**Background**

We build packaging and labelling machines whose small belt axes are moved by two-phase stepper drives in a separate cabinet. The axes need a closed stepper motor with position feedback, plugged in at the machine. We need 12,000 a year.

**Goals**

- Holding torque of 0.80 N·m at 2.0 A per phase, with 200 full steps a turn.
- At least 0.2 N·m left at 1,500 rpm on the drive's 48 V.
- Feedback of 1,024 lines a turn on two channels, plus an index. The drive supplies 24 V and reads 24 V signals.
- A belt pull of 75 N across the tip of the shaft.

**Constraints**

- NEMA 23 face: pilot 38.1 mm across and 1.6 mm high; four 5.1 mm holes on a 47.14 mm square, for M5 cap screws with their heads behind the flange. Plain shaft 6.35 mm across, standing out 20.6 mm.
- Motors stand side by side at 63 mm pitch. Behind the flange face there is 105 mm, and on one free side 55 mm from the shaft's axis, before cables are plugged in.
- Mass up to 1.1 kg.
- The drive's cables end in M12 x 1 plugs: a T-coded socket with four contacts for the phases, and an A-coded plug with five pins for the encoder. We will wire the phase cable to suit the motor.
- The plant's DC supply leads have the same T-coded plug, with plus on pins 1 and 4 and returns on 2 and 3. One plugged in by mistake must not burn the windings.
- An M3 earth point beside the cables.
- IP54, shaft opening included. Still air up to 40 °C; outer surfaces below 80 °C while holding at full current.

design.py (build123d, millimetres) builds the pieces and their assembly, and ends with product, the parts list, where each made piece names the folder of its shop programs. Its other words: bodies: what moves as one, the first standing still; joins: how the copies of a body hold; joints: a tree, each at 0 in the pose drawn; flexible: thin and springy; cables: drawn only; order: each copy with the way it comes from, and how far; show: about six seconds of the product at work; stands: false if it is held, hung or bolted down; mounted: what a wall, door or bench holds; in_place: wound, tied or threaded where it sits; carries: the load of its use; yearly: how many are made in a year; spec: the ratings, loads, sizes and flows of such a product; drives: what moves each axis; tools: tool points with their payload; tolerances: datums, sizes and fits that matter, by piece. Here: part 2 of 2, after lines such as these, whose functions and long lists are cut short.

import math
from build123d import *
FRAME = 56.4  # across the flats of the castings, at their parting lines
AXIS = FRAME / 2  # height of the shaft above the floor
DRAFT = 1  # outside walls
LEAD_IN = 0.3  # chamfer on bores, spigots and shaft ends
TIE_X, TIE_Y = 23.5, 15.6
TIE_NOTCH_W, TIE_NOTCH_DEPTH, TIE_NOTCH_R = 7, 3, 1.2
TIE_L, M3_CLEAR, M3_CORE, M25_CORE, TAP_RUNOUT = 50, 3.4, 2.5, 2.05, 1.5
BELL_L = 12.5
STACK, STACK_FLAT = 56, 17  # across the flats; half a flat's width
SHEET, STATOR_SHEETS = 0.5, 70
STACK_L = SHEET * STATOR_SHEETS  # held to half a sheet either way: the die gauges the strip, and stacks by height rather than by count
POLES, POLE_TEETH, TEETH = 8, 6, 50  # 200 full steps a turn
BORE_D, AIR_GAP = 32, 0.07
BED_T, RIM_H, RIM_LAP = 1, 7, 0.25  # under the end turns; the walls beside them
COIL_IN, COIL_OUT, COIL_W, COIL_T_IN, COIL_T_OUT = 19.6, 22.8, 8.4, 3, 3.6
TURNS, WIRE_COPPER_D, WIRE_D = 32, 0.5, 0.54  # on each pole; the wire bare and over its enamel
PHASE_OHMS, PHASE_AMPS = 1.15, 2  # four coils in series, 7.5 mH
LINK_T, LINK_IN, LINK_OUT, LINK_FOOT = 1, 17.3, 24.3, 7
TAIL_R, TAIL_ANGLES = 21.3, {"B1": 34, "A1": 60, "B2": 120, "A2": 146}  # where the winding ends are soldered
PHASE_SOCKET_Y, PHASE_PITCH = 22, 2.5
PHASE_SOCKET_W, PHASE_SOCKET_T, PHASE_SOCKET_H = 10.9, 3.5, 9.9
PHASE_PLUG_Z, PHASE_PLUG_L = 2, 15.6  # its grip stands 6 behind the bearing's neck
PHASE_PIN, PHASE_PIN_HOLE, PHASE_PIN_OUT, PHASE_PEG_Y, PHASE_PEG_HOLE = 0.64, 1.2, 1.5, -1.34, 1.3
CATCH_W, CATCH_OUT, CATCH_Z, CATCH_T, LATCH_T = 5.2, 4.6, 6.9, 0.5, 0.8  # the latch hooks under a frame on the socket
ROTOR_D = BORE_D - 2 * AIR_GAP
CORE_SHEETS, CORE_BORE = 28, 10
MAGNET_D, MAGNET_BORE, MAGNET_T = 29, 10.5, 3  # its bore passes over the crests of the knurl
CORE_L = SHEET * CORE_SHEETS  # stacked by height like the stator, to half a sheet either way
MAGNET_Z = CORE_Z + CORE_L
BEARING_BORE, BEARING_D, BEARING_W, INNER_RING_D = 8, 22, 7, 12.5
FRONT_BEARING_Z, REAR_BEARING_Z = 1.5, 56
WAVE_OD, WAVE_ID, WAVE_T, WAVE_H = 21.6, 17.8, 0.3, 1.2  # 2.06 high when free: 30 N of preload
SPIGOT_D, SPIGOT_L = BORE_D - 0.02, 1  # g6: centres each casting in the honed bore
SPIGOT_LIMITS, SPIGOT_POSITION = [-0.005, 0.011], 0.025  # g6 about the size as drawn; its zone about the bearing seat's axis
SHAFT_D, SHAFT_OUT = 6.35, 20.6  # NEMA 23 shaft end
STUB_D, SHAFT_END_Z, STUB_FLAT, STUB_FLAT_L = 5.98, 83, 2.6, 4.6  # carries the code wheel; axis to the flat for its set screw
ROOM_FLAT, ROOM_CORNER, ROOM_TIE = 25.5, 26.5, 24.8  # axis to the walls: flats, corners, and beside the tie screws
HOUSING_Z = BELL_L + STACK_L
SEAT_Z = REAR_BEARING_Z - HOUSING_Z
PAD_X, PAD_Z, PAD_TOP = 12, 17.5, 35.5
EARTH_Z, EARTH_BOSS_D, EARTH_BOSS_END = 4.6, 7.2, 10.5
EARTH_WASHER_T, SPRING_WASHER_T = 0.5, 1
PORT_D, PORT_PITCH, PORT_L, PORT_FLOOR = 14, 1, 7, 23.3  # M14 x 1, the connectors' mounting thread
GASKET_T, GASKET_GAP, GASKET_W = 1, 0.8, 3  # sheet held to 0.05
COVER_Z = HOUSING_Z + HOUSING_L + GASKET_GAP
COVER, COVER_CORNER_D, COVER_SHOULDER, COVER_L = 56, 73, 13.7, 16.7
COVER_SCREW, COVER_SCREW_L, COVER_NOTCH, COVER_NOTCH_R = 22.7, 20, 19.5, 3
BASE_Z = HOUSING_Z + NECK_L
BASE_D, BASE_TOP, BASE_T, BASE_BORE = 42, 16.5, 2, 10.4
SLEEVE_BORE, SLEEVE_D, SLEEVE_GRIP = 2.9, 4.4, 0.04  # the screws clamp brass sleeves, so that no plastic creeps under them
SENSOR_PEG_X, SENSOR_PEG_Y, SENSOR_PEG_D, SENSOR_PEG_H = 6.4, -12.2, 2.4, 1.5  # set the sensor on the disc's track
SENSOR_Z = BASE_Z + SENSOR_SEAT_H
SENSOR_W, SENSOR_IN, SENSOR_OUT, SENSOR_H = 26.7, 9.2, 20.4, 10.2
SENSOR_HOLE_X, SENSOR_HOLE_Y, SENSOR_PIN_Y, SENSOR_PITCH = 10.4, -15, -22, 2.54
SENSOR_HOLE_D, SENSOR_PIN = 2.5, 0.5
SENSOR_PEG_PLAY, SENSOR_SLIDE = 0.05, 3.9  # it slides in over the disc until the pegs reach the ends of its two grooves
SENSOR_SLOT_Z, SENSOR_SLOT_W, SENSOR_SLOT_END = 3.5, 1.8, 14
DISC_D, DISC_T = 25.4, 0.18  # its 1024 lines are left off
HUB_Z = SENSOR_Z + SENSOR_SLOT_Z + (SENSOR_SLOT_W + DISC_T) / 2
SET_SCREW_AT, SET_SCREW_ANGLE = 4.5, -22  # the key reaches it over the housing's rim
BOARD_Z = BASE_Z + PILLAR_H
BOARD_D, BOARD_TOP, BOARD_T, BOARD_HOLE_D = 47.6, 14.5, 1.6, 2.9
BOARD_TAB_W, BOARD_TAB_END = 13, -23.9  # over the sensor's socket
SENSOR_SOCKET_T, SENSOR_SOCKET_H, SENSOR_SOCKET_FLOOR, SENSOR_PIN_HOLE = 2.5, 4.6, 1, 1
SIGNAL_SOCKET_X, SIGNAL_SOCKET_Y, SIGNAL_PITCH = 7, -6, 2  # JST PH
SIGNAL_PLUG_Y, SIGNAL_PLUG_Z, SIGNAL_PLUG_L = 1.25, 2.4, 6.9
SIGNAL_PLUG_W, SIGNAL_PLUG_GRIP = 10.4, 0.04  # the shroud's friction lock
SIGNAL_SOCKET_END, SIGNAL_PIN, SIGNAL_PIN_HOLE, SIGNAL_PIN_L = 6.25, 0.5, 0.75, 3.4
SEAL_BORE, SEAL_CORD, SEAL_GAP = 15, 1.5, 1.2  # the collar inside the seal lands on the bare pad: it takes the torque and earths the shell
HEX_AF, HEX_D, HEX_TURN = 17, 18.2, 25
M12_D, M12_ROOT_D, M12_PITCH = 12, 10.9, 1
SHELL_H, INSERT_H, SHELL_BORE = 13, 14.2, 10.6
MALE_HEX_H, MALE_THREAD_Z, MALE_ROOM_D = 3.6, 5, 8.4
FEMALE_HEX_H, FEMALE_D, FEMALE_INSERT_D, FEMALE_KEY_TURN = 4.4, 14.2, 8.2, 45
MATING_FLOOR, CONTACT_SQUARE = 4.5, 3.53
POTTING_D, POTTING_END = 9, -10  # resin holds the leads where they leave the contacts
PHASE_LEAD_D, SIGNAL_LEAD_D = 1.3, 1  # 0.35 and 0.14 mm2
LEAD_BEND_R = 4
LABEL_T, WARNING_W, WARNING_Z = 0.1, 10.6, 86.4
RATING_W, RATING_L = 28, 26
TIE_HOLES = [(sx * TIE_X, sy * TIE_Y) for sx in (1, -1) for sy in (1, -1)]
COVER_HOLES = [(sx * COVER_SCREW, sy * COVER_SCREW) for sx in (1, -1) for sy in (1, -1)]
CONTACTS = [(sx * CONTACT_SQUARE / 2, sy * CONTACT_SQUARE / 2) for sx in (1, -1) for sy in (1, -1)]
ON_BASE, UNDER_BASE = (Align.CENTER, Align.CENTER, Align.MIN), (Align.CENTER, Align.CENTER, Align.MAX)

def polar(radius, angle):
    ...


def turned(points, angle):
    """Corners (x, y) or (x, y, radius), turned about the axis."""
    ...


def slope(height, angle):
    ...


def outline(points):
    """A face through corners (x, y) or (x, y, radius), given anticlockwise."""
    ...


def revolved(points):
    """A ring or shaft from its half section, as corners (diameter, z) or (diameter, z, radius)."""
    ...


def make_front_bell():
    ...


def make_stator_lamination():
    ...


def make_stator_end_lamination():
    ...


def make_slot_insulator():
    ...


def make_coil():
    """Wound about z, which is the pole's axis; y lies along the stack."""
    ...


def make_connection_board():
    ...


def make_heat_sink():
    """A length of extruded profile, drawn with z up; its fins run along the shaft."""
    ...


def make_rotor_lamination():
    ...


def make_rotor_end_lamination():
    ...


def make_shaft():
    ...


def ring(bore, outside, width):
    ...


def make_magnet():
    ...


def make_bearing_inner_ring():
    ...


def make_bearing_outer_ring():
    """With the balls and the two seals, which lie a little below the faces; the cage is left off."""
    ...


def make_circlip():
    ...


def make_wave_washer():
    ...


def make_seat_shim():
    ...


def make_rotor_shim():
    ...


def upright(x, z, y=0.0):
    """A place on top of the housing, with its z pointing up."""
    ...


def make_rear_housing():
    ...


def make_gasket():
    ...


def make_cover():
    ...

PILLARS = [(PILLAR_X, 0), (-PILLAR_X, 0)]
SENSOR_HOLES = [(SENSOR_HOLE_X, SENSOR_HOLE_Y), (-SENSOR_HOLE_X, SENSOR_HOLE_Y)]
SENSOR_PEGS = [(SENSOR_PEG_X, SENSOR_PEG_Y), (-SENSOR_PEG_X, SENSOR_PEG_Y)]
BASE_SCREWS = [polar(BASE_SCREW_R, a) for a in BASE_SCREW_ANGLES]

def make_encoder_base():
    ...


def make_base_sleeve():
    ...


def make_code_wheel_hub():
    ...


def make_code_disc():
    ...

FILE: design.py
def make_sensor():
    pin, knee, groove = SENSOR_PIN, SENSOR_H - 3, SENSOR_PEG_D + SENSOR_PEG_PLAY
    with BuildPart() as sensor:
        with BuildSketch():
            add(outline([(x, -y) for x, y in ((5, SENSOR_IN), (-5, SENSOR_IN), (-SENSOR_W / 2, SENSOR_IN + 3), (-SENSOR_W / 2, SENSOR_OUT - 3), (-8, SENSOR_OUT),
                                              (8, SENSOR_OUT), (SENSOR_W / 2, SENSOR_OUT - 3), (SENSOR_W / 2, SENSOR_IN + 3))]))
            with Locations(*SENSOR_HOLES):
                Circle(SENSOR_HOLE_D / 2, mode=Mode.SUBTRACT)
        extrude(amount=SENSOR_H)
        with Locations((0, 0, SENSOR_SLOT_Z)):
            Cylinder(SENSOR_SLOT_END, SENSOR_SLOT_W, align=ON_BASE, mode=Mode.SUBTRACT)
        with BuildSketch():
            with Locations(*[(x, y + SENSOR_SLIDE / 2) for x, y in SENSOR_PEGS]):
                SlotCenterToCenter(SENSOR_SLIDE, groove, rotation=90)
            with Locations(*[(x, -SENSOR_IN) for x, _ in SENSOR_PEGS]):
                RegularPolygon(groove, 4)  # flared mouths
        extrude(amount=SENSOR_PEG_H + LEAD_IN, mode=Mode.SUBTRACT)
        with Locations((0, SENSOR_PIN_Y, knee)):
            with GridLocations(SENSOR_PITCH, 0, 5, 1):
                Box(pin, pin, BOARD_Z - SENSOR_SOCKET_FLOOR - SENSOR_Z - knee, align=ON_BASE)
                Box(pin, 2, pin, align=(Align.CENTER, Align.MIN, Align.MIN))
    return sensor.part


def make_encoder_board():
    with BuildPart() as board:
        with BuildSketch() as face:
            Circle(BOARD_D / 2)
            Polygon(*[(side * (BOARD_TAB_W / 2 + rise), BOARD_TAB_END + rise) for side, rise in ((-1, 3), (-1, 0), (1, 0), (1, 3))], align=None)
            fillet(face.vertices().filter_by(lambda v: v.Y < -BOARD_TOP), 1)
            with Locations((0, BOARD_TOP)):
                Rectangle(BOARD_D, BOARD_D, align=(Align.CENTER, Align.MIN), mode=Mode.SUBTRACT)
            with Locations(*PILLARS):
                Circle(BOARD_HOLE_D / 2, mode=Mode.SUBTRACT)
            with Locations((SIGNAL_SOCKET_X, SIGNAL_SOCKET_Y)):
                with GridLocations(SIGNAL_PITCH, 0, 5, 1):
                    Circle(SIGNAL_PIN_HOLE / 2, mode=Mode.SUBTRACT)
        extrude(amount=BOARD_T)
        with Locations((0, SENSOR_PIN_Y)):
            with GridLocations(SENSOR_PITCH, 0, 5, 1):
                Cylinder(SENSOR_PIN_HOLE / 2, BOARD_T, align=ON_BASE, mode=Mode.SUBTRACT)
    return board.part


# ---------------------------------------------------------------- sockets and plugs; z = 0 on the board

def phase_nose():
    """The plug's end that enters the socket, from z = 0; two bevelled corners key it."""
    half, side = (PHASE_SOCKET_W - 1.2) / 2, (PHASE_SOCKET_T - 1.2) / 2
    with BuildPart() as nose:
        with BuildSketch():
            add(outline([(half, -side), (half, side - 0.8), (half - 0.8, side), (0.8 - half, side), (-half, side - 0.8), (-half, -side)]))
        extrude(amount=PHASE_SOCKET_H - PHASE_PLUG_Z)
    return nose.part


def make_phase_socket():
    with BuildPart() as socket:
        Box(PHASE_SOCKET_W, PHASE_SOCKET_T, PHASE_SOCKET_H, align=ON_BASE)
        with BuildSketch(Plane.XY.offset(CATCH_Z)):
            with Locations((0, -CATCH_OUT)):
                Rectangle(CATCH_W, CATCH_OUT, align=(Align.CENTER, Align.MIN))
            with Locations((0, CATCH_T - CATCH_OUT)):
                Rectangle(CATCH_W - 2 * CATCH_T, CATCH_OUT - CATCH_T - PHASE_SOCKET_T / 2, align=(Align.CENTER, Align.MIN), mode=Mode.SUBTRACT)
        extrude(amount=PHASE_SOCKET_H - CATCH_Z)
        with Locations((0, 0, PHASE_PLUG_Z)):
            add(phase_nose(), mode=Mode.SUBTRACT)
        with GridLocations(PHASE_PITCH, 0, 4, 1):
            Box(PHASE_PIN, PHASE_PIN, LINK_T + PHASE_PIN_OUT, align=UNDER_BASE)
        with Locations((0, PHASE_PEG_Y)):
            Cylinder(PHASE_PEG_HOLE / 2 - 0.1, LINK_T + 0.5, align=UNDER_BASE)
    return socket.part


def make_phase_plug():
    back, hook = CATCH_T + 0.05 - CATCH_OUT, CATCH_Z - 0.05 - PHASE_PLUG_Z
    with BuildPart() as plug:
        add(phase_nose())
        chamfer(plug.edges().group_by(Axis.Z)[0], LEAD_IN)
        with Locations((0, 0, PHASE_PLUG_L)):
            Box(PHASE_SOCKET_W - 0.2, PHASE_SOCKET_T, PHASE_PLUG_Z + PHASE_PLUG_L - PHASE_SOCKET_H, align=UNDER_BASE)  # grip
        with BuildSketch(Plane.YZ):  # latch
            Polygon((0, PHASE_PLUG_L), (back, PHASE_PLUG_L), (back, hook), (-CATCH_OUT, hook), (back + 0.2, hook - 1.8), (back + LATCH_T, hook - 1.8),
                    (back + LATCH_T, PHASE_PLUG_L - 1.2), (0, PHASE_PLUG_L - 1.2), align=None)
        extrude(amount=CATCH_W / 2 - CATCH_T - LEAD_IN, both=True)
    return plug.part


def make_sensor_socket():
    """Under the board; a funnel leads each of the sensor's pins into its contact."""
    with BuildPart() as socket:
        Box(5 * SENSOR_PITCH, SENSOR_SOCKET_T, SENSOR_SOCKET_H, align=UNDER_BASE)
        with GridLocations(SENSOR_PITCH, 0, 5, 1):
            Box(SENSOR_PIN, SENSOR_PIN, BOARD_T + 1, align=ON_BASE)
            with Locations((0, 0, -SENSOR_SOCKET_H)):
                Box(SENSOR_PIN, SENSOR_PIN, SENSOR_SOCKET_H - SENSOR_SOCKET_FLOOR + 0.3, align=ON_BASE, mode=Mode.SUBTRACT)
                Cone(1, SENSOR_PIN / 2 - 0.05, 1, align=ON_BASE, mode=Mode.SUBTRACT)
    return socket.part


def signal_nose(width):
    """The plug's end that enters the socket, from y = 0, with its key."""
    with BuildPart() as nose:
        Box(width, SIGNAL_PLUG_L, 3, align=(Align.CENTER, Align.MIN, Align.CENTER))
        with Locations((0, 0, 1.5)):
            Box(5, SIGNAL_PLUG_L, 0.8, align=(Align.CENTER, Align.MIN, Align.CENTER))
    return nose.part


def make_signal_socket():
    with BuildPart() as socket:
        with Locations((0, SIGNAL_SOCKET_END)):
            Box(11.9, 6.6, 4.8, align=(Align.CENTER, Align.MAX, Align.MIN))
        with Locations((0, SIGNAL_PLUG_Y, SIGNAL_PLUG_Z)):
            add(signal_nose(SIGNAL_PLUG_W - SIGNAL_PLUG_GRIP), mode=Mode.SUBTRACT)
        with GridLocations(SIGNAL_PITCH, 0, 5, 1):
            Box(SIGNAL_PIN, SIGNAL_PIN, SIGNAL_PIN_L, align=UNDER_BASE)
    return socket.part


def make_signal_plug():
    with BuildPart() as plug:
        add(signal_nose(SIGNAL_PLUG_W))
        with Locations((0, SIGNAL_PLUG_L)):
            Box(11.8, SIGNAL_PLUG_Y + SIGNAL_PLUG_L - SIGNAL_SOCKET_END, 4.5, align=(Align.CENTER, Align.MAX, Align.CENTER))  # grip
    return plug.part


# ---------------------------------------------------------------- M12 connectors

def connector_shell(hex_h, barrel):
    """Mounting thread, collar and hexagon, under a barrel given as corners (diameter, z)."""
    with BuildPart() as shell:
        add(revolved([(SHELL_BORE, -PORT_L), (PORT_D - 1.2, -PORT_L), (PORT_D, 0.6 - PORT_L), (PORT_D, 0), (SEAL_BORE, 0), (SEAL_BORE, SEAL_GAP), (HEX_D, SEAL_GAP),
                      (HEX_D, hex_h - 1), (HEX_D - 3.4, hex_h), *barrel]))
        with BuildSketch(Plane.XY.offset(SEAL_GAP)):
            Circle(HEX_D)
            RegularPolygon(HEX_AF / 2, 6, major_radius=False, rotation=HEX_TURN, mode=Mode.SUBTRACT)
        extrude(amount=hex_h, mode=Mode.SUBTRACT)
    return shell.part


def thread_ridges(start, end, root_d, crest_d):
    """The M12 thread as corners (diameter, z); its turns are drawn as rings."""
    flanks = round(2 * abs(end - start) / M12_PITCH)
    return [((root_d, crest_d)[k % 2], start + (end - start) * k / flanks) for k in range(flanks + 1)]


POTTED_END = [(0, POTTING_END), (POTTING_D, POTTING_END), (POTTING_D, -PORT_L), (SHELL_BORE, -PORT_L)]


def make_power_shell():
    return connector_shell(MALE_HEX_H, [(M12_ROOT_D, MALE_HEX_H), *thread_ridges(MALE_THREAD_Z, SHELL_H, M12_ROOT_D, M12_D), (SHELL_BORE, SHELL_H)])


def make_power_insert():
    with BuildPart() as insert:
        add(revolved([*POTTED_END, (SHELL_BORE, INSERT_H - 0.2), (SHELL_BORE - 0.4, INSERT_H), (MALE_ROOM_D + 0.3, INSERT_H),
                      (MALE_ROOM_D, INSERT_H - 0.3), (MALE_ROOM_D, MATING_FLOOR), (0, MATING_FLOOR)]))
        with BuildSketch(Plane.XY.offset(MATING_FLOOR)):  # T coding
            Rectangle(0.9, 4)
            with Locations((0, 0)):
                Rectangle(4, 0.9, align=(Align.MIN, Align.CENTER))
            with Locations((MALE_ROOM_D / 2, 0)):
                Circle(0.8)
        extrude(amount=SHELL_H - MATING_FLOOR)
        with Locations(*[(x, y, POTTING_END) for x, y in CONTACTS]):
            Cylinder(0.75, MATING_FLOOR - POTTING_END, align=ON_BASE, mode=Mode.SUBTRACT)
    return insert.part


def make_power_pin():
    return revolved([(0, POTTING_END), (1.5, POTTING_END), (1.5, 11), (0.7, 11.8), (0, 11.8)])


def make_encoder_shell():
    mouth = SHELL_H + 0.2
    return connector_shell(FEMALE_HEX_H, [(FEMALE_D, FEMALE_HEX_H), (FEMALE_D, SHELL_H), (FEMALE_D - 0.4, mouth), *thread_ridges(mouth, mouth - 7 * M12_PITCH, M12_D, M12_ROOT_D),
                                          (M12_D, MATING_FLOOR), (SHELL_BORE, MATING_FLOOR)])


def make_encoder_insert():
    with BuildPart() as insert:
        add(revolved([*POTTED_END, (SHELL_BORE, MATING_FLOOR), (FEMALE_INSERT_D, MATING_FLOOR), (FEMALE_INSERT_D, INSERT_H - 0.4),
                      (FEMALE_INSERT_D - 0.8, INSERT_H), (0, INSERT_H)]))
        with Locations((FEMALE_INSERT_D / 2, 0, MATING_FLOOR)):
            Cylinder(0.8, INSERT_H, align=ON_BASE, mode=Mode.SUBTRACT)  # A coding
        with Locations(*[(x, y, POTTING_END) for x, y in [*CONTACTS, (0, 0)]]):
            Cylinder(0.75, INSERT_H - POTTING_END, align=ON_BASE, mode=Mode.SUBTRACT)
    return insert.part


def make_encoder_contact():
    return revolved([(0, POTTING_END), (1.5, POTTING_END), (1.5, SHELL_H - 1), (1, SHELL_H - 1), (1, MATING_FLOOR), (0, MATING_FLOOR)])


def make_connector_seal():
    with BuildPart() as seal:
        Torus((SEAL_BORE + SEAL_CORD) / 2, SEAL_CORD / 2)
    return seal.part


# ---------------------------------------------------------------- screws, washers and labels

def pan_screw(d, length, head_d, head_h, point=0.12):
    """A pan head with a cross recess; the shank points to -z."""
    with BuildPart() as screw:
        with BuildSketch(Plane.XZ):
            with BuildLine():
                Polyline((0, head_h), (0, -length), (max(d / 2 - point * d, 0.2), -length), (d / 2, point * d - length), (d / 2, 0), (head_d / 2, 0), (head_d / 2, 0.45 * head_h))
                TangentArc((head_d / 2, 0.45 * head_h), (0.29 * head_d, head_h), tangent=(-0.25, 1))
                Line((0.29 * head_d, head_h), (0, head_h))
            make_face()
        revolve(axis=Axis.Z)
        for plane in (Plane.XZ, Plane.YZ):
            with BuildSketch(plane):
                Polygon((-0.29 * head_d, head_h), (-0.08 * head_d, 0.25 * head_h), (0.08 * head_d, 0.25 * head_h), (0.29 * head_d, head_h), align=None)
            extrude(amount=0.07 * head_d, both=True, mode=Mode.SUBTRACT)
    return screw.part


def make_tie_screw():
    return pan_screw(3, TIE_L, 5.5, 2)


def make_cover_screw():
    return pan_screw(3, COVER_SCREW_L, 5.6, 2.4)


def make_earth_screw():
    return pan_screw(3, 6, 5.6, 2.4)


def make_base_screw():
    return pan_screw(2.5, 6, 5, 2.1)


def make_sensor_screw():
    return pan_screw(2.2, 16, 4.2, 1.83, point=0.8)


def make_board_screw():
    return pan_screw(2.2, 9.5, 4.2, 1.83, point=0.8)


def make_set_screw():
    with BuildPart() as screw:
        add(revolved([(0, 0), (3, 0), (3, -2.64), (2.3, -3), (0, -3)]))
        with BuildSketch():
            RegularPolygon(0.75, 6, major_radius=False)
        extrude(amount=-1.2, mode=Mode.SUBTRACT)
    return screw.part


def make_earth_washer():
    return ring(3.2, 6, EARTH_WASHER_T)


def make_spring_washer():
    with BuildPart() as washer:
        add(ring(3.1, 5.6, SPRING_WASHER_T))
        with Locations(Location((2.8, 0, SPRING_WASHER_T / 2), (30, 0, 0))):
            Box(2.8, 0.22, 4, mode=Mode.SUBTRACT)
    return washer.part


def label(width, length):
    with BuildPart() as film:
        with BuildSketch():
            RectangleRounded(width, length, 0.8)
        extrude(amount=LABEL_T)
    return film.part


def make_warning_label():
    return label(WARNING_W, WARNING_W)


def make_rating_label():
    return label(RATING_L, RATING_W)


# ---------------------------------------------------------------- places

MOTOR = Location(Plane(origin=(0, 0, AXIS), x_dir=(-1, 0, 0), z_dir=(0, 1, 0)))
TURN_OVER = Rotation(0, 180, 0)
LINK_Z = HOUSING_Z + RIM_H
CONNECTOR_Z = HOUSING_Z + PAD_Z


def on_axis(z, x=0.0, y=0.0, turn=0.0):
    return MOTOR * Location((x, y, z), turn)


def on_top(x, z, y=PAD_TOP, turn=0.0):
    return MOTOR * upright(x, z, y) * Rotation(0, 0, turn)


POWER, SIGNAL = on_top(-PAD_X, CONNECTOR_Z), on_top(PAD_X, CONNECTOR_Z)

if __name__ == "__main__":
    stator_sheet, rotor_sheet, rotor_end_sheet = make_stator_lamination(), make_rotor_lamination(), make_rotor_end_lamination()
    insulator, coil, seal = make_slot_insulator(), make_coil(), make_connector_seal()
    inner_ring, outer_ring = make_bearing_inner_ring(), make_bearing_outer_ring()
    tie_screw, cover_screw, base_screw, sensor_screw, board_screw = make_tie_screw(), make_cover_screw(), make_base_screw(), make_sensor_screw(), make_board_screw()
    power_pin, encoder_contact, sleeve = make_power_pin(), make_encoder_contact(), make_base_sleeve()
    cores = (on_axis(MAGNET_Z) * TURN_OVER, on_axis(MAGNET_Z + MAGNET_T))
    hub_place = on_axis(HUB_Z, turn=SET_SCREW_ANGLE)
    phase_place = on_axis(LINK_Z + LINK_T, y=PHASE_SOCKET_Y)
    signal_place = on_axis(BOARD_Z + BOARD_T, SIGNAL_SOCKET_X, SIGNAL_SOCKET_Y)
    keyed = SIGNAL * Rotation(0, 0, FEMALE_KEY_TURN)
    earth = on_top(0, HOUSING_Z + EARTH_Z)

    assembly = Compound(children=[
        on_axis(HOUSING_Z) * make_rear_housing(),  # Rear housing-1
        on_axis(0) * make_front_bell(),  # Front bell-1
        *[on_axis(BELL_L + k * SHEET) * stator_sheet for k in range(STATOR_SHEETS - 1)],  # Stator lamination
        on_axis(HOUSING_Z - SHEET) * make_stator_end_lamination(),  # Stator end lamination-1
        on_axis(BELL_L) * TURN_OVER * insulator,  # Slot insulator-1
        on_axis(HOUSING_Z) * insulator,  # Slot insulator-2
        *[on_axis(BELL_L + STACK_L / 2, turn=360 * k / POLES) * Location(Plane.YZ.offset(COIL_IN)) * coil for k in range(POLES)],  # Coil
        on_axis(LINK_Z) * make_connection_board(),  # Connection board-1
        phase_place * make_phase_socket(),  # Phase socket-1
        phase_place * Location((0, 0, PHASE_PLUG_Z)) * make_phase_plug(),  # Phase plug-1
        on_axis(0, turn=SET_SCREW_ANGLE) * make_shaft(),  # Shaft-1
        *[core * Location((0, 0, k * SHEET)) * rotor_sheet for core in cores for k in range(CORE_SHEETS - 1)],  # Rotor lamination
        *[core * Location((0, 0, CORE_L - SHEET)) * rotor_end_sheet for core in cores],  # Rotor end lamination
        on_axis(MAGNET_Z) * make_magnet(),  # Magnet-1
        *[on_axis(z) * inner_ring for z in (FRONT_BEARING_Z, REAR_BEARING_Z)],  # Bearing inner ring
        *[on_axis(z) * outer_ring for z in (FRONT_BEARING_Z, REAR_BEARING_Z)],  # Bearing outer ring
        on_axis(FRONT_BEARING_Z + BEARING_W) * make_circlip(),  # Circlip-1
        on_axis(FRONT_BEARING_Z + BEARING_W) * make_rotor_shim(),  # Rotor shim-1
        on_axis(REAR_BEARING_Z + BEARING_W) * make_wave_washer(),  # Wave washer-1
        on_axis(REAR_BEARING_Z + BEARING_W + WAVE_H) * make_seat_shim(),  # Seat shim-1
        *[on_axis(TIE_NOTCH_DEPTH, x, y, turn=25) * TURN_OVER * tie_screw for x, y in TIE_HOLES],  # Tie screw

        on_axis(BASE_Z) * make_encoder_base(),  # Encoder base-1
        *[on_axis(BASE_Z, x, y) * sleeve for x, y in BASE_SCREWS],  # Base sleeve
        *[on_axis(BASE_Z + BASE_T, x, y) * base_screw for x, y in BASE_SCREWS],  # Base screw
        hub_place * make_code_wheel_hub(),  # Code wheel hub-1
        hub_place * Location((0, 0, -DISC_T)) * make_code_disc(),  # Code disc-1
        hub_place * Location((STUB_FLAT + 3, 0, SET_SCREW_AT), (0, 90, 0)) * make_set_screw(),  # Set screw-1
        on_axis(SENSOR_Z) * make_sensor(),  # Sensor-1
        *[on_axis(SENSOR_Z + SENSOR_H, x, y) * sensor_screw for x, y in SENSOR_HOLES],  # Sensor screw
        on_axis(BOARD_Z) * make_encoder_board(),  # Encoder board-1
        on_axis(BOARD_Z, y=SENSOR_PIN_Y) * make_sensor_socket(),  # Sensor socket-1
        *[on_axis(BOARD_Z + BOARD_T, x, y) * board_screw for x, y in PILLARS],  # Board screw
        signal_place * make_signal_socket(),  # Signal socket-1
        signal_place * Location((0, SIGNAL_PLUG_Y, SIGNAL_PLUG_Z)) * make_signal_plug(),  # Signal plug-1
        on_axis(COVER_Z - GASKET_T) * make_gasket(),  # Gasket-1
        on_axis(COVER_Z) * make_cover(),  # Cover-1
        *[on_axis(COVER_Z + COVER_SHOULDER, x, y) * cover_screw for x, y in COVER_HOLES],  # Cover screw
        POWER * make_power_shell(),  # Power shell-1
        POWER * make_power_insert(),  # Power insert-1
        *[POWER * Location((x, y, 0)) * power_pin for x, y in CONTACTS],  # Power pin
        SIGNAL * make_encoder_shell(),  # Encoder shell-1
        keyed * make_encoder_insert(),  # Encoder insert-1
        *[keyed * Location((x, y, 0)) * encoder_contact for x, y in [*CONTACTS, (0, 0)]],  # Encoder contact
        *[place * Location((0, 0, SEAL_GAP / 2)) * seal for place in (POWER, SIGNAL)],  # Connector seal
        earth * make_earth_washer(),  # Earth washer-1
        earth * Location((0, 0, EARTH_WASHER_T), 130) * make_spring_washer(),  # Spring washer-1
        earth * Location((0, 0, EARTH_WASHER_T + SPRING_WASHER_T), 20) * make_earth_screw(),  # Earth screw-1
        on_top(0, BELL_L + STACK_L / 2, STACK / 2) * make_heat_sink(),  # Heat sink-1
        on_top(0, WARNING_Z, COVER / 2 - slope(WARNING_Z - COVER_Z, DRAFT)) * Rotation(DRAFT, 0, 0) * make_warning_label(),  # Warning label-1
        MOTOR * Location((STACK / 2, 0, BELL_L + STACK_L / 2), (0, 90, 0)) * make_rating_label(),  # Rating label-1
    ])


# ---------------------------------------------------------------- wiring

BACK, FORTH, UP, DOWN = (0, 0, 1), (0, 0, -1), (0, 1, 0), (0, -1, 0)


def at(x, y, z):
    return [-x, z, AXIS + y]


def wire(d, finish, *stations):
    """A lead through stations (point, direction), given as the pieces are drawn."""
    return {"d": d, "finish": finish, "through": [["frame", at(*p), [-v[0], v[2], v[1]]] for p, v in stations]}


def coil_end(radius):
    """How far the end turns stand off the stack."""
    return BED_T + COIL_T_IN + (COIL_T_OUT - COIL_T_IN) * (radius - COIL_IN) / (COIL_OUT - COIL_IN)


def crossover(radius, start):
    """The winding runs on to the next pole of its phase, which is wound the other way."""
    end, over = BELL_L - coil_end(radius), BELL_L - coil_end(COIL_OUT) - 1.2
    return wire(WIRE_D, "copper", ((*polar(radius, start), end), (*polar(1, start - 90), -1)),
                *[((*polar(radius, start - a), over), (*polar(1, start - a - 90), 0)) for a in (15, 45, 75)],
                ((*polar(radius, start - 90), end), (*polar(1, start - 180), 1)))


def winding_end(start, pad):
    return wire(WIRE_D, "copper", ((*polar(TAIL_R, start), HOUSING_Z + coil_end(TAIL_R)), (*polar(1, start - 90), 0.2)), ((*polar(TAIL_R, pad), LINK_Z), (*polar(0.6, pad - 90), 1)))


def phase_lead(way, contact, run, apex, finish):
    """From the plug, in a service loop at height run that reaches back to z = apex, to a pin of the power connector."""
    x0, x1, z1, potting = (way - 1.5) * PHASE_PITCH, contact[0] - PAD_X, CONNECTOR_Z - contact[1], PAD_TOP + POTTING_END
    r, left = LEAD_BEND_R + 0.3, (-1, 0, 0)
    lane = min(x1, x0 - 2 * r)
    top = [((x, run, apex), left) for x in sorted({x0 - r, lane + r}, reverse=True)]
    return wire(PHASE_LEAD_D, finish, ((x0, PHASE_SOCKET_Y, LINK_Z + LINK_T + PHASE_PLUG_Z + PHASE_PLUG_L), BACK), ((x0, run, apex - r), BACK), *top,
                ((lane, run, apex - r), FORTH), ((x1, run, z1 + potting - run), FORTH), ((x1, potting, z1), UP))


def signal_lead(way, contact, run, finish):
    """From a contact of the encoder connector, at height run, round the board's edge and down its back to the plug."""
    (u, v), = turned([contact], FEMALE_KEY_TURN)
    x0, z0, potting = u + PAD_X, CONNECTOR_Z - v, PAD_TOP + POTTING_END
    x1, y1, z1 = SIGNAL_SOCKET_X + (way - 2) * SIGNAL_PITCH, SIGNAL_SOCKET_Y + SIGNAL_PLUG_Y + SIGNAL_PLUG_L, BOARD_Z + BOARD_T + SIGNAL_PLUG_Z
    lane, edge = PAD_X + (way - 2.5) * SIGNAL_PITCH, BOARD_TOP + 2
    return wire(SIGNAL_LEAD_D, finish, ((x0, potting, z0), DOWN), ((x0, run, z0 + potting - run), BACK), ((lane, edge + LEAD_BEND_R, z1 - LEAD_BEND_R), BACK),
                ((lane, edge, z1), DOWN), ((x1, y1, z1), DOWN))


def copies(piece, count, first=1):
    return [f"{piece}-{k}" for k in range(first, first + count)]


def put(names, way, travel):
    return {"put": names if isinstance(names, list) else [names], "from": way, "travel": travel}


def centring(face, way, seat):
    """Limits of a casting that lies on the stack at z = face, with its spigot toward way and its bearing from z = seat."""
    bore, spigot = [BEARING_D / 2, 0, seat + BEARING_W / 2], [SPIGOT_D / 2, 0, face + way * LEAD_IN]
    return {"datums": [[0, (ROOM_FLAT + AXIS) / 2, face], bore, [TIE_X, TIE_Y, face - way * SPIGOT_L]],
            "features": [{"at": bore, "size": "H7"}, {"at": spigot, "size": SPIGOT_LIMITS, "position": SPIGOT_POSITION}]}


FROM_BACK, FROM_FRONT, FROM_ABOVE, FROM_BELOW = [0, 1, 0], [0, -1, 0], [0, 0, 1], [0, 0, -1]
STATOR = [*copies("Stator lamination", STATOR_SHEETS - 1), "Stator end lamination-1"]
FRONT_CORE = [*copies("Rotor lamination", CORE_SHEETS - 1), "Rotor end lamination-1"]
REAR_CORE = [*copies("Rotor lamination", CORE_SHEETS - 1, CORE_SHEETS), "Rotor end lamination-2"]
POWER_PARTS = ["Power shell-1", "Power insert-1", *copies("Power pin", 4)]
ENCODER_PARTS = ["Encoder shell-1", "Encoder insert-1", *copies("Encoder contact", 5)]
POWER_NAME = "circular connector M12 T, male, 4 pins, panel, front mount M14 x 1, potted leads, 63 V, 12 A, IP67"
ENCODER_NAME = "circular connector M12 A, female, 5 contacts, panel, front mount M14 x 1, potted leads, 60 V, 4 A, IP67"
PORT_THREAD = {"male": True, "d": PORT_D, "pitch": PORT_PITCH, "from": [0, 0, -PORT_L], "to": [0, 0, 0]}
TORQUE, SIDE_LOAD = 0.8, 75  # N m; N across the shaft
BLACK, CORE_STEEL = "#1c1c1e paint", "electrical steel M400-50A"

product = {
    "name": "Sealed NEMA 23 hybrid stepper motor with encoder",
    "yearly": 12000,
    "pieces": {
        "Rear housing": {"folder": "rear_housing", "material": "aluminium A380", "finish": BLACK},  # the tops of its pads are milled bright
        # The front bell is painted black all over, sides and pilot too; only the flange face and the pilot's rim are turned bright
        "Front bell": {"folder": "front_bell", "material": "aluminium A380", "finish": "aluminium", "inside": BLACK},
        "Cover": {"folder": "cover", "material": "aluminium A380", "finish": BLACK},
        # The stator is painted as a stack, on its outside only
        "Stator lamination": {"folder": "stator_lamination", "material": CORE_STEEL, "finish": BLACK},
        "Stator end lamination": {"folder": "stator_end_lamination", "material": CORE_STEEL, "finish": BLACK},
        "Rotor lamination": {"folder": "rotor_lamination", "material": CORE_STEEL, "finish": "steel"},
        "Rotor end lamination": {"folder": "rotor_end_lamination", "material": CORE_STEEL, "finish": "steel"},
        "Slot insulator": {"folder": "slot_insulator", "material": "PA6-GF30", "finish": "white plastic"},
        "Shaft": {"folder": "shaft", "material": "stainless steel 303", "finish": "stainless steel"},
        "Connection board": {"folder": "connection_board", "material": "FR4", "finish": "green plastic"},
        "Encoder board": {"folder": "encoder_board", "material": "FR4", "finish": "green plastic"},
        "Encoder base": {"folder": "encoder_base", "material": "PBT-GF30", "finish": "black plastic"},
        "Code wheel hub": {"folder": "code_wheel_hub", "material": "aluminium 6061-T6", "finish": "aluminium"},
        "Heat sink": {"folder": "heat_sink", "material": "aluminium 6061-T6", "finish": BLACK},
        "Gasket": {"folder": "gasket", "material": "rubber NBR", "finish": "black rubber"},
        # Only the wire is bought: the maker needle-winds and varnishes it on the poles, and each coil is drawn as one solid
        "Coil": {"bought": f"enamelled copper wire {WIRE_COPPER_D} mm, class B, {TURNS} turns wound on the pole, {PHASE_OHMS / 4:.2f} ohm, {PHASE_AMPS} A",
                 "material": "copper", "finish": "copper", "grams": 5.7},
        # The magnet comes unmagnetised, and is magnetised in the closed motor
        "Magnet": {"bought": f"ring magnet {MAGNET_D} x {MAGNET_BORE} x {MAGNET_T}, magnetised along, neodymium N42SH", "material": "neodymium", "finish": "nickel", "grams": 13},
        # The bearings are 608-2RS: the front one's contact seals close the shaft's opening
        "Bearing inner ring": {"bought": "BEARING 608", "finish": "steel", "grams": 4},
        "Bearing outer ring": {"bought": "BEARING 608", "finish": "steel", "grams": 8},
        "Circlip": {"bought": "bore circlip DIN 472 22 x 1, groove 23 x 1.1", "material": "spring steel", "finish": "blackened spring steel", "grams": 1, "flexible": True},
        "Wave washer": {"bought": "wave spring washer for bearing 608, 21.6 x 17.8 x 0.3, 30 N", "material": "spring steel", "finish": "bright steel", "grams": 0.28, "flexible": True},
        "Rotor shim": {"bought": "shim ring 8 x 12 x 0.2, steel", "material": "steel", "finish": "steel", "grams": 0.1},
        "Seat shim": {"bought": "shim ring 16 x 22 x 0.5, steel, DIN 988", "material": "steel", "finish": "steel", "grams": 0.7},
        "Code disc": {"bought": "printed polyester code disc 25.4 x 8 x 0.18, 1024 lines and index", "material": "PET", "finish": "clear", "grams": 0.12},
        "Sensor": {"bought": "slotted optical encoder module, 3 channels, 1024 lines, with aligning grooves, 5 V 55 mA, 100 C", "material": "PC", "finish": "black plastic", "grams": 3},
        "Sensor socket": {"bought": "pin header, female 1x5, 2.54 mm pitch, 4.6 mm high, gold contacts, 125 C", "material": "PBT", "finish": "black plastic", "grams": 0.3},
        "Base sleeve": {"bought": f"compression limiter for M2.5, knurled brass, {SLEEVE_BORE} x {SLEEVE_D} x {BASE_T}", "material": "brass", "finish": "brass", "grams": 0.14},
        "Phase socket": {"bought": "Molex Nano-Fit 105309 shrouded header, 4 pins, 6.5 A, 105 C", "material": "LCP", "finish": "black plastic", "grams": 0.7},
        "Phase plug": {"bought": "Molex Nano-Fit 105307 keyed crimp plug with latch, 4 poles, 6.5 A, 105 C", "material": "pa66", "finish": "black plastic", "grams": 0.8},
        "Signal socket": {"bought": "JST S5B-PH-K shrouded header, 5 pins, 2 A", "material": "pa66", "finish": "white plastic", "grams": 0.4},
        "Signal plug": {"bought": "JST PHR-5 keyed crimp plug, 2 A", "material": "pa66", "finish": "white plastic", "grams": 0.4},
        "Power shell": {"bought": POWER_NAME, "material": "brass, nickel plated", "finish": "nickel", "grams": 8.7, "threads": [PORT_THREAD]},
        "Power insert": {"bought": POWER_NAME, "material": "PBT", "finish": "black plastic", "grams": 2.1},
        "Power pin": {"bought": POWER_NAME, "material": "brass, gold plated", "finish": "gold", "grams": 0.3},
        "Encoder shell": {"bought": ENCODER_NAME, "material": "brass, nickel plated", "finish": "nickel", "grams": 12.8, "threads": [PORT_THREAD]},
        "Encoder insert": {"bought": ENCODER_NAME, "material": "PBT", "finish": "#5cbf2a plastic", "grams": 2.1},
        "Encoder contact": {"bought": ENCODER_NAME, "material": "brass, gold plated", "finish": "gold", "grams": 0.3},
        "Connector seal": {"bought": "ORING 15x1.5", "material": "rubber FKM", "finish": "#7fa868 rubber"},
        "Tie screw": {"bought": f"cross recessed pan head screw M3x{TIE_L}, JIS B 1111, with locking patch and sealing coat under the head", "material": "steel", "finish": "zinc steel", "grams": 2.6,
                      "threads": [{"male": True, "d": 3, "pitch": 0.5, "from": [0, 0, 0], "to": [0, 0, -TIE_L]}]},
        "Cover screw": {"bought": f"ISO7045 M3x{COVER_SCREW_L} with locking patch", "finish": "zinc steel"},
        "Earth screw": {"bought": "ISO7045 M3x6", "finish": "nickel"},
        "Base screw": {"bought": "ISO7045 M2.5x6 with locking patch", "finish": "zinc steel"},
        "Sensor screw": {"bought": "TAPPING 2.2x16", "finish": "zinc steel"},
        "Board screw": {"bought": "TAPPING 2.2x9.5", "finish": "zinc steel"},
        "Set screw": {"bought": "ISO4026 M3x3 with locking patch", "finish": "blackened steel"},
        "Earth washer": {"bought": "small washer M3, ISO 7092, 3.2 x 6 x 0.5", "material": "steel", "finish": "nickel", "grams": 0.08},
        "Spring washer": {"bought": "spring lock washer M3, DIN 7980, square section, 3.1 x 5.6 x 1", "material": "spring steel", "finish": "nickel", "grams": 0.13},
        "Warning label": {"bought": "self-adhesive polyester label, hot surface, 10.6 x 10.6", "material": "PET", "finish": "white plastic", "grams": 0.02},
        "Rating label": {"bought": "self-adhesive polyester label 28 x 26", "material": "PET", "finish": "white plastic", "grams": 0.1},
    },
    # These limits keep the air gap open all round. Each casting's spigot and bearing seat are turned in one chucking.
    "tolerances": {
        "Front bell": centring(BELL_L, 1, FRONT_BEARING_Z),
        "Rear housing": centring(0, -1, SEAT_Z),
        **{sheet: {"features": [{"at": [0, 0, SHEET / 2], "d": BORE_D, "size": "H6"}]} for sheet in ("Stator lamination", "Stator end lamination")},
        **{sheet: {"features": [{"at": [0, 0, SHEET / 2], "d": ROTOR_D, "size": "js6"}]} for sheet in ("Rotor lamination", "Rotor end lamination")},
    },
    "bodies": {
        "frame": ["Rear housing-1"],
        "rotor": ["Shaft-1", *FRONT_CORE, *REAR_CORE, "Magnet-1", *copies("Bearing inner ring", 2), "Rotor shim-1", "Code wheel hub-1", "Code disc-1", "Set screw-1"],
    },
    "joins": [
        # The die stakes each sheet's pegs into the pits of the next; they are LOCK_GRIP larger, from the die's clearance
        *[[a, b, "press"] for stack in (STATOR, FRONT_CORE, REAR_CORE) for a, b in zip(stack, stack[1:])],
        *[[sheet, "Shaft-1", "press"] for sheet in FRONT_CORE[:-2] + REAR_CORE],  # on the knurl; two sheets lie over the undercut
        *[["Magnet-1", core[0], "glue"] for core in (FRONT_CORE, REAR_CORE)],
        # The front inner ring has retaining compound as well, which holds a push on the shaft
        *[[inner, "Shaft-1", "press"] for inner in copies("Bearing inner ring", 2)],
        *[[coil, insulator, "tie"] for coil in copies("Coil", POLES) for insulator in copies("Slot insulator", 2)],
        ["Circlip-1", "Front bell-1", "snap"],
        *[[parts[1], other, "press"] for parts in (POWER_PARTS, ENCODER_PARTS) for other in parts[:1] + parts[2:]],  # as the connectors are sold
        # Each connector is tightened to 2 N m on its collar, which leaves its seal squeezed by a fifth; its thread has locking compound
        *[[parts[0], "Rear housing-1", "glue"] for parts in (POWER_PARTS, ENCODER_PARTS)],
        # Both castings are bedded on the varnished stack with flange sealant, all round the winding room and the tie screws
        ["Front bell-1", STATOR[0], "glue"],
        ["Rear housing-1", STATOR[-1], "glue"],
        *[[sleeve, "Encoder base-1", "press"] for sleeve in copies("Base sleeve", 3)],
        ["Gasket-1", "Cover-1", "glue"],  # by its self-adhesive back
        ["Connection board-1", "Slot insulator-2", "glue"],
        ["Phase socket-1", "Connection board-1", "solder"],
        ["Signal socket-1", "Encoder board-1", "solder"],
        ["Sensor socket-1", "Encoder board-1", "solder"],
        ["Phase plug-1", "Phase socket-1", "snap"],
        # The sensor's pins and the signal plug are held by sprung contacts, and pull out by hand
        ["Sensor-1", "Sensor socket-1", "press"],
        ["Signal plug-1", "Signal socket-1", "press"],
        ["Code disc-1", "Code wheel hub-1", "glue"],
        ["Warning label-1", "Cover-1", "glue"],
        # Heat sink and rating label stick to the painted stack, across many sheets; the heat sink with heat-conducting epoxy
        ["Heat sink-1", STATOR[STATOR_SHEETS // 2], "glue"],
        ["Rating label-1", STATOR[STATOR_SHEETS // 2], "glue"],
    ],
    "joints": [{"name": "shaft", "type": "hinge", "on": "frame", "moves": "rotor", "at": at(0, 0, 0), "axis": FROM_FRONT}],
    "drives": [{"joint": "shaft", "by": ["Coil-1", "Magnet-1"], "rated": TORQUE, "peak": TORQUE, "speed": 9000, "brake": False}],
    # The shaft carries no tool: its payload is the pull of a belt across its end, as a weight
    "tools": [{"on": "Shaft-1", "at": at(0, 0, -SHAFT_OUT), "payload_kg": round(SIDE_LOAD / 9.81, 1)}],
    # Supply rails. The encoder board's circuit isn't drawn yet: its parts and currents below are planned
    #   Phases A and B: from the chopper drive in the cabinet, 24 to 50 V, 2.0 A each (2.8 A peak), 1.15 ohm, 7.5 mH; power connector (12 A),
    #     four leads of 0.35 mm2, phase plug (6.5 A), connection board, winding ends, four coils in series.
    #     A: coils 3, 1, 7, 5. B: coils 2, 8, 6, 4.
    #     The power connector is no DC inlet. A lies on pins 2 and 3, B on pins 1 and 4: the two returns and the two plus poles of the usual
    #     T-coded supply lead, so that such a lead, plugged in by mistake, puts no winding between plus and return
    #   +24 V and ground: from the drive's encoder input, 45 mA; encoder connector, two leads, signal plug; on the encoder board a surge clamp,
    #     fuse, inrush resistor and diode, then a follower that keeps the line driver's supply under 26 V.
    #   +5 V: from the step-down regulator on the encoder board, 65 mA, to the sensor's socket and the line driver's logic.
    # Signals: A, B and index of the sensor, through a push-pull line driver at 24 V and three leads, to the drive's encoder input.
    # Earth: the screw on the housing. There is no brake; the machine's stop button cuts the drive's supply.
    "cables": [
        *[crossover(COIL_IN + 1.3, start) for start in (90, 0, 270)],
        *[crossover(COIL_OUT - 1, start) for start in (45, 315, 225)],
        *[winding_end(angle + 20, angle) for angle in TAIL_ANGLES.values()],
        phase_lead(0, CONTACTS[1], 21.2, 89.5, "blue plastic"),  # B2, pin 1
        phase_lead(1, CONTACTS[0], 19.4, 88, "green plastic"),  # A2, pin 2
        phase_lead(2, CONTACTS[3], 21.2, 91.2, "red plastic"),  # B1, pin 4
        phase_lead(3, CONTACTS[2], 19.4, 90, "black plastic"),  # A1, pin 3
        signal_lead(0, CONTACTS[3], 22, "blue plastic"),  # ground, contact 3
        signal_lead(1, CONTACTS[0], 19.6, "brown plastic"),  # +24 V, contact 1
        signal_lead(2, (0, 0), 20.8, "grey plastic"),  # A, contact 5
        signal_lead(3, CONTACTS[2], 18.2, "black plastic"),  # B, contact 4
        signal_lead(4, CONTACTS[1], 21, "white plastic"),  # index, contact 2
    ],
    # The die stacks the sheets. The stator is varnished and painted as a stack, then honed, and its bore rust-proofed; the rotor is ground and
    # rust-proofed on its shaft before its bearings go on. These steps have no words here
    # The connectors go into the bare housing. Each one's plug passes through the hole ahead of it and out at the open back, where it hangs free
    # and turns with the shell, so that the leads are not wrung.
    "order": [
        {"group": "connection board", "steps": [{"put": ["Connection board-1"]}, put("Phase socket-1", FROM_BACK, 10)]},
        {"group": "stator", "steps": [
            {"put": STATOR[:1]}, *[put(sheet, FROM_BACK, 3) for sheet in STATOR[1:]],
            put("Slot insulator-1", FROM_FRONT, 25), put("Slot insulator-2", FROM_BACK, 25),
            {"put": copies("Coil", POLES), "in_place": "wound"},
            put("@connection board", FROM_BACK, 10)]},
        {"group": "front core", "steps": [{"put": FRONT_CORE[:1]}, *[put(sheet, FROM_FRONT, 3) for sheet in FRONT_CORE[1:]]]},
        {"group": "rear core", "steps": [{"put": REAR_CORE[:1]}, *[put(sheet, FROM_BACK, 3) for sheet in REAR_CORE[1:]]]},
        {"group": "rotor", "steps": [
            {"put": ["Shaft-1"]}, put("@front core", FROM_BACK, 75), put("Magnet-1", FROM_BACK, 60), put("@rear core", FROM_BACK, 60),
            put(["Bearing inner ring-2", "Bearing outer ring-2"], FROM_BACK, 35), put("Rotor shim-1", FROM_FRONT, 35)]},
        {"group": "front end", "steps": [
            {"put": ["Front bell-1"]}, put(["Bearing inner ring-1", "Bearing outer ring-1"], FROM_BACK, 20), put("Circlip-1", FROM_BACK, 12),
            put("@rotor", FROM_BACK, 40)]},
        {"group": "code wheel", "steps": [{"put": ["Code wheel hub-1"]}, put("Code disc-1", FROM_FRONT, 5)]},
        {"group": "encoder base", "steps": [{"put": ["Encoder base-1"]}, put(copies("Base sleeve", 3), FROM_BACK, 20)]},
        {"group": "encoder board", "steps": [{"put": ["Encoder board-1"]}, put("Signal socket-1", FROM_BACK, 10), put("Sensor socket-1", FROM_FRONT, 10)]},
        {"group": "cover", "steps": [{"put": ["Cover-1"]}, put("Gasket-1", FROM_FRONT, 8)]},
        {"group": "earth screw", "steps": [{"put": ["Earth screw-1"]}, put("Spring washer-1", FROM_BELOW, 8), put("Earth washer-1", FROM_BELOW, 8)]},  # its washers are captive
        {"put": ["Rear housing-1"]},
        put(copies("Connector seal", 2), FROM_ABOVE, 5), put(POWER_PARTS, FROM_ABOVE, 15), put(ENCODER_PARTS, FROM_ABOVE, 15),
        put("Seat shim-1", FROM_FRONT, 25), put("Wave washer-1", FROM_FRONT, 25),
        put("@stator", FROM_FRONT, 25), put("@front end", FROM_FRONT, 85), put(copies("Tie screw", 4), FROM_FRONT, 60), put("Phase plug-1", FROM_BACK, 30),
        put("@encoder base", FROM_BACK, 25), put(copies("Base screw", 3), FROM_BACK, 30),
        put("@code wheel", FROM_BACK, 15), put("Set screw-1", [-polar(1, SET_SCREW_ANGLE)[0], 0, polar(1, SET_SCREW_ANGLE)[1]], 30),
        {"put": ["Sensor-1"], "path": [[0, 0, -SENSOR_SLIDE], [0, 20, 0]]}, put(copies("Sensor screw", 2), FROM_BACK, 25),
        put("@encoder board", FROM_BACK, 10), put(copies("Board screw", 2), FROM_BACK, 12), put("Signal plug-1", FROM_ABOVE, 15),
        put("@cover", FROM_BACK, 22), put(copies("Cover screw", 4), FROM_BACK, 25),
        put("@earth screw", FROM_ABOVE, 20), put("Heat sink-1", FROM_ABOVE, 10), put("Warning label-1", FROM_ABOVE, 5), put("Rating label-1", [-1, 0, 0], 5),
    ],
    "show": [*[{"move": {"shaft": 90 * k}, "seconds": 0.5} for k in range(1, 5)], {"move": {"shaft": 1440}, "seconds": 2, "steady": True}, {"move": {"shaft": 0}, "seconds": 2}],
    "stands": False, "mounted": ["Front bell-1"],  # at work it is bolted on by its flange, with four M4 or M5 screws; loose, it lies steady on its side
    "carries": [{"on": ["Shaft-1"], "newtons": SIDE_LOAD}],
    "spec": {
        "size": [FRAME, SHAFT_OUT + COVER_Z + COVER_L, AXIS + PAD_TOP + INSERT_H],
        "grams": 910,
        "volts": 48, "watts": 2 * PHASE_OHMS * PHASE_AMPS ** 2, "ip": 54,  # the separate drive's DC link; the windings' loss
        "mates": [["Front bell-1", "NEMA 23"]],
        "loads": [{"joint": "shaft", "newton_metres": TORQUE}],
    },
}
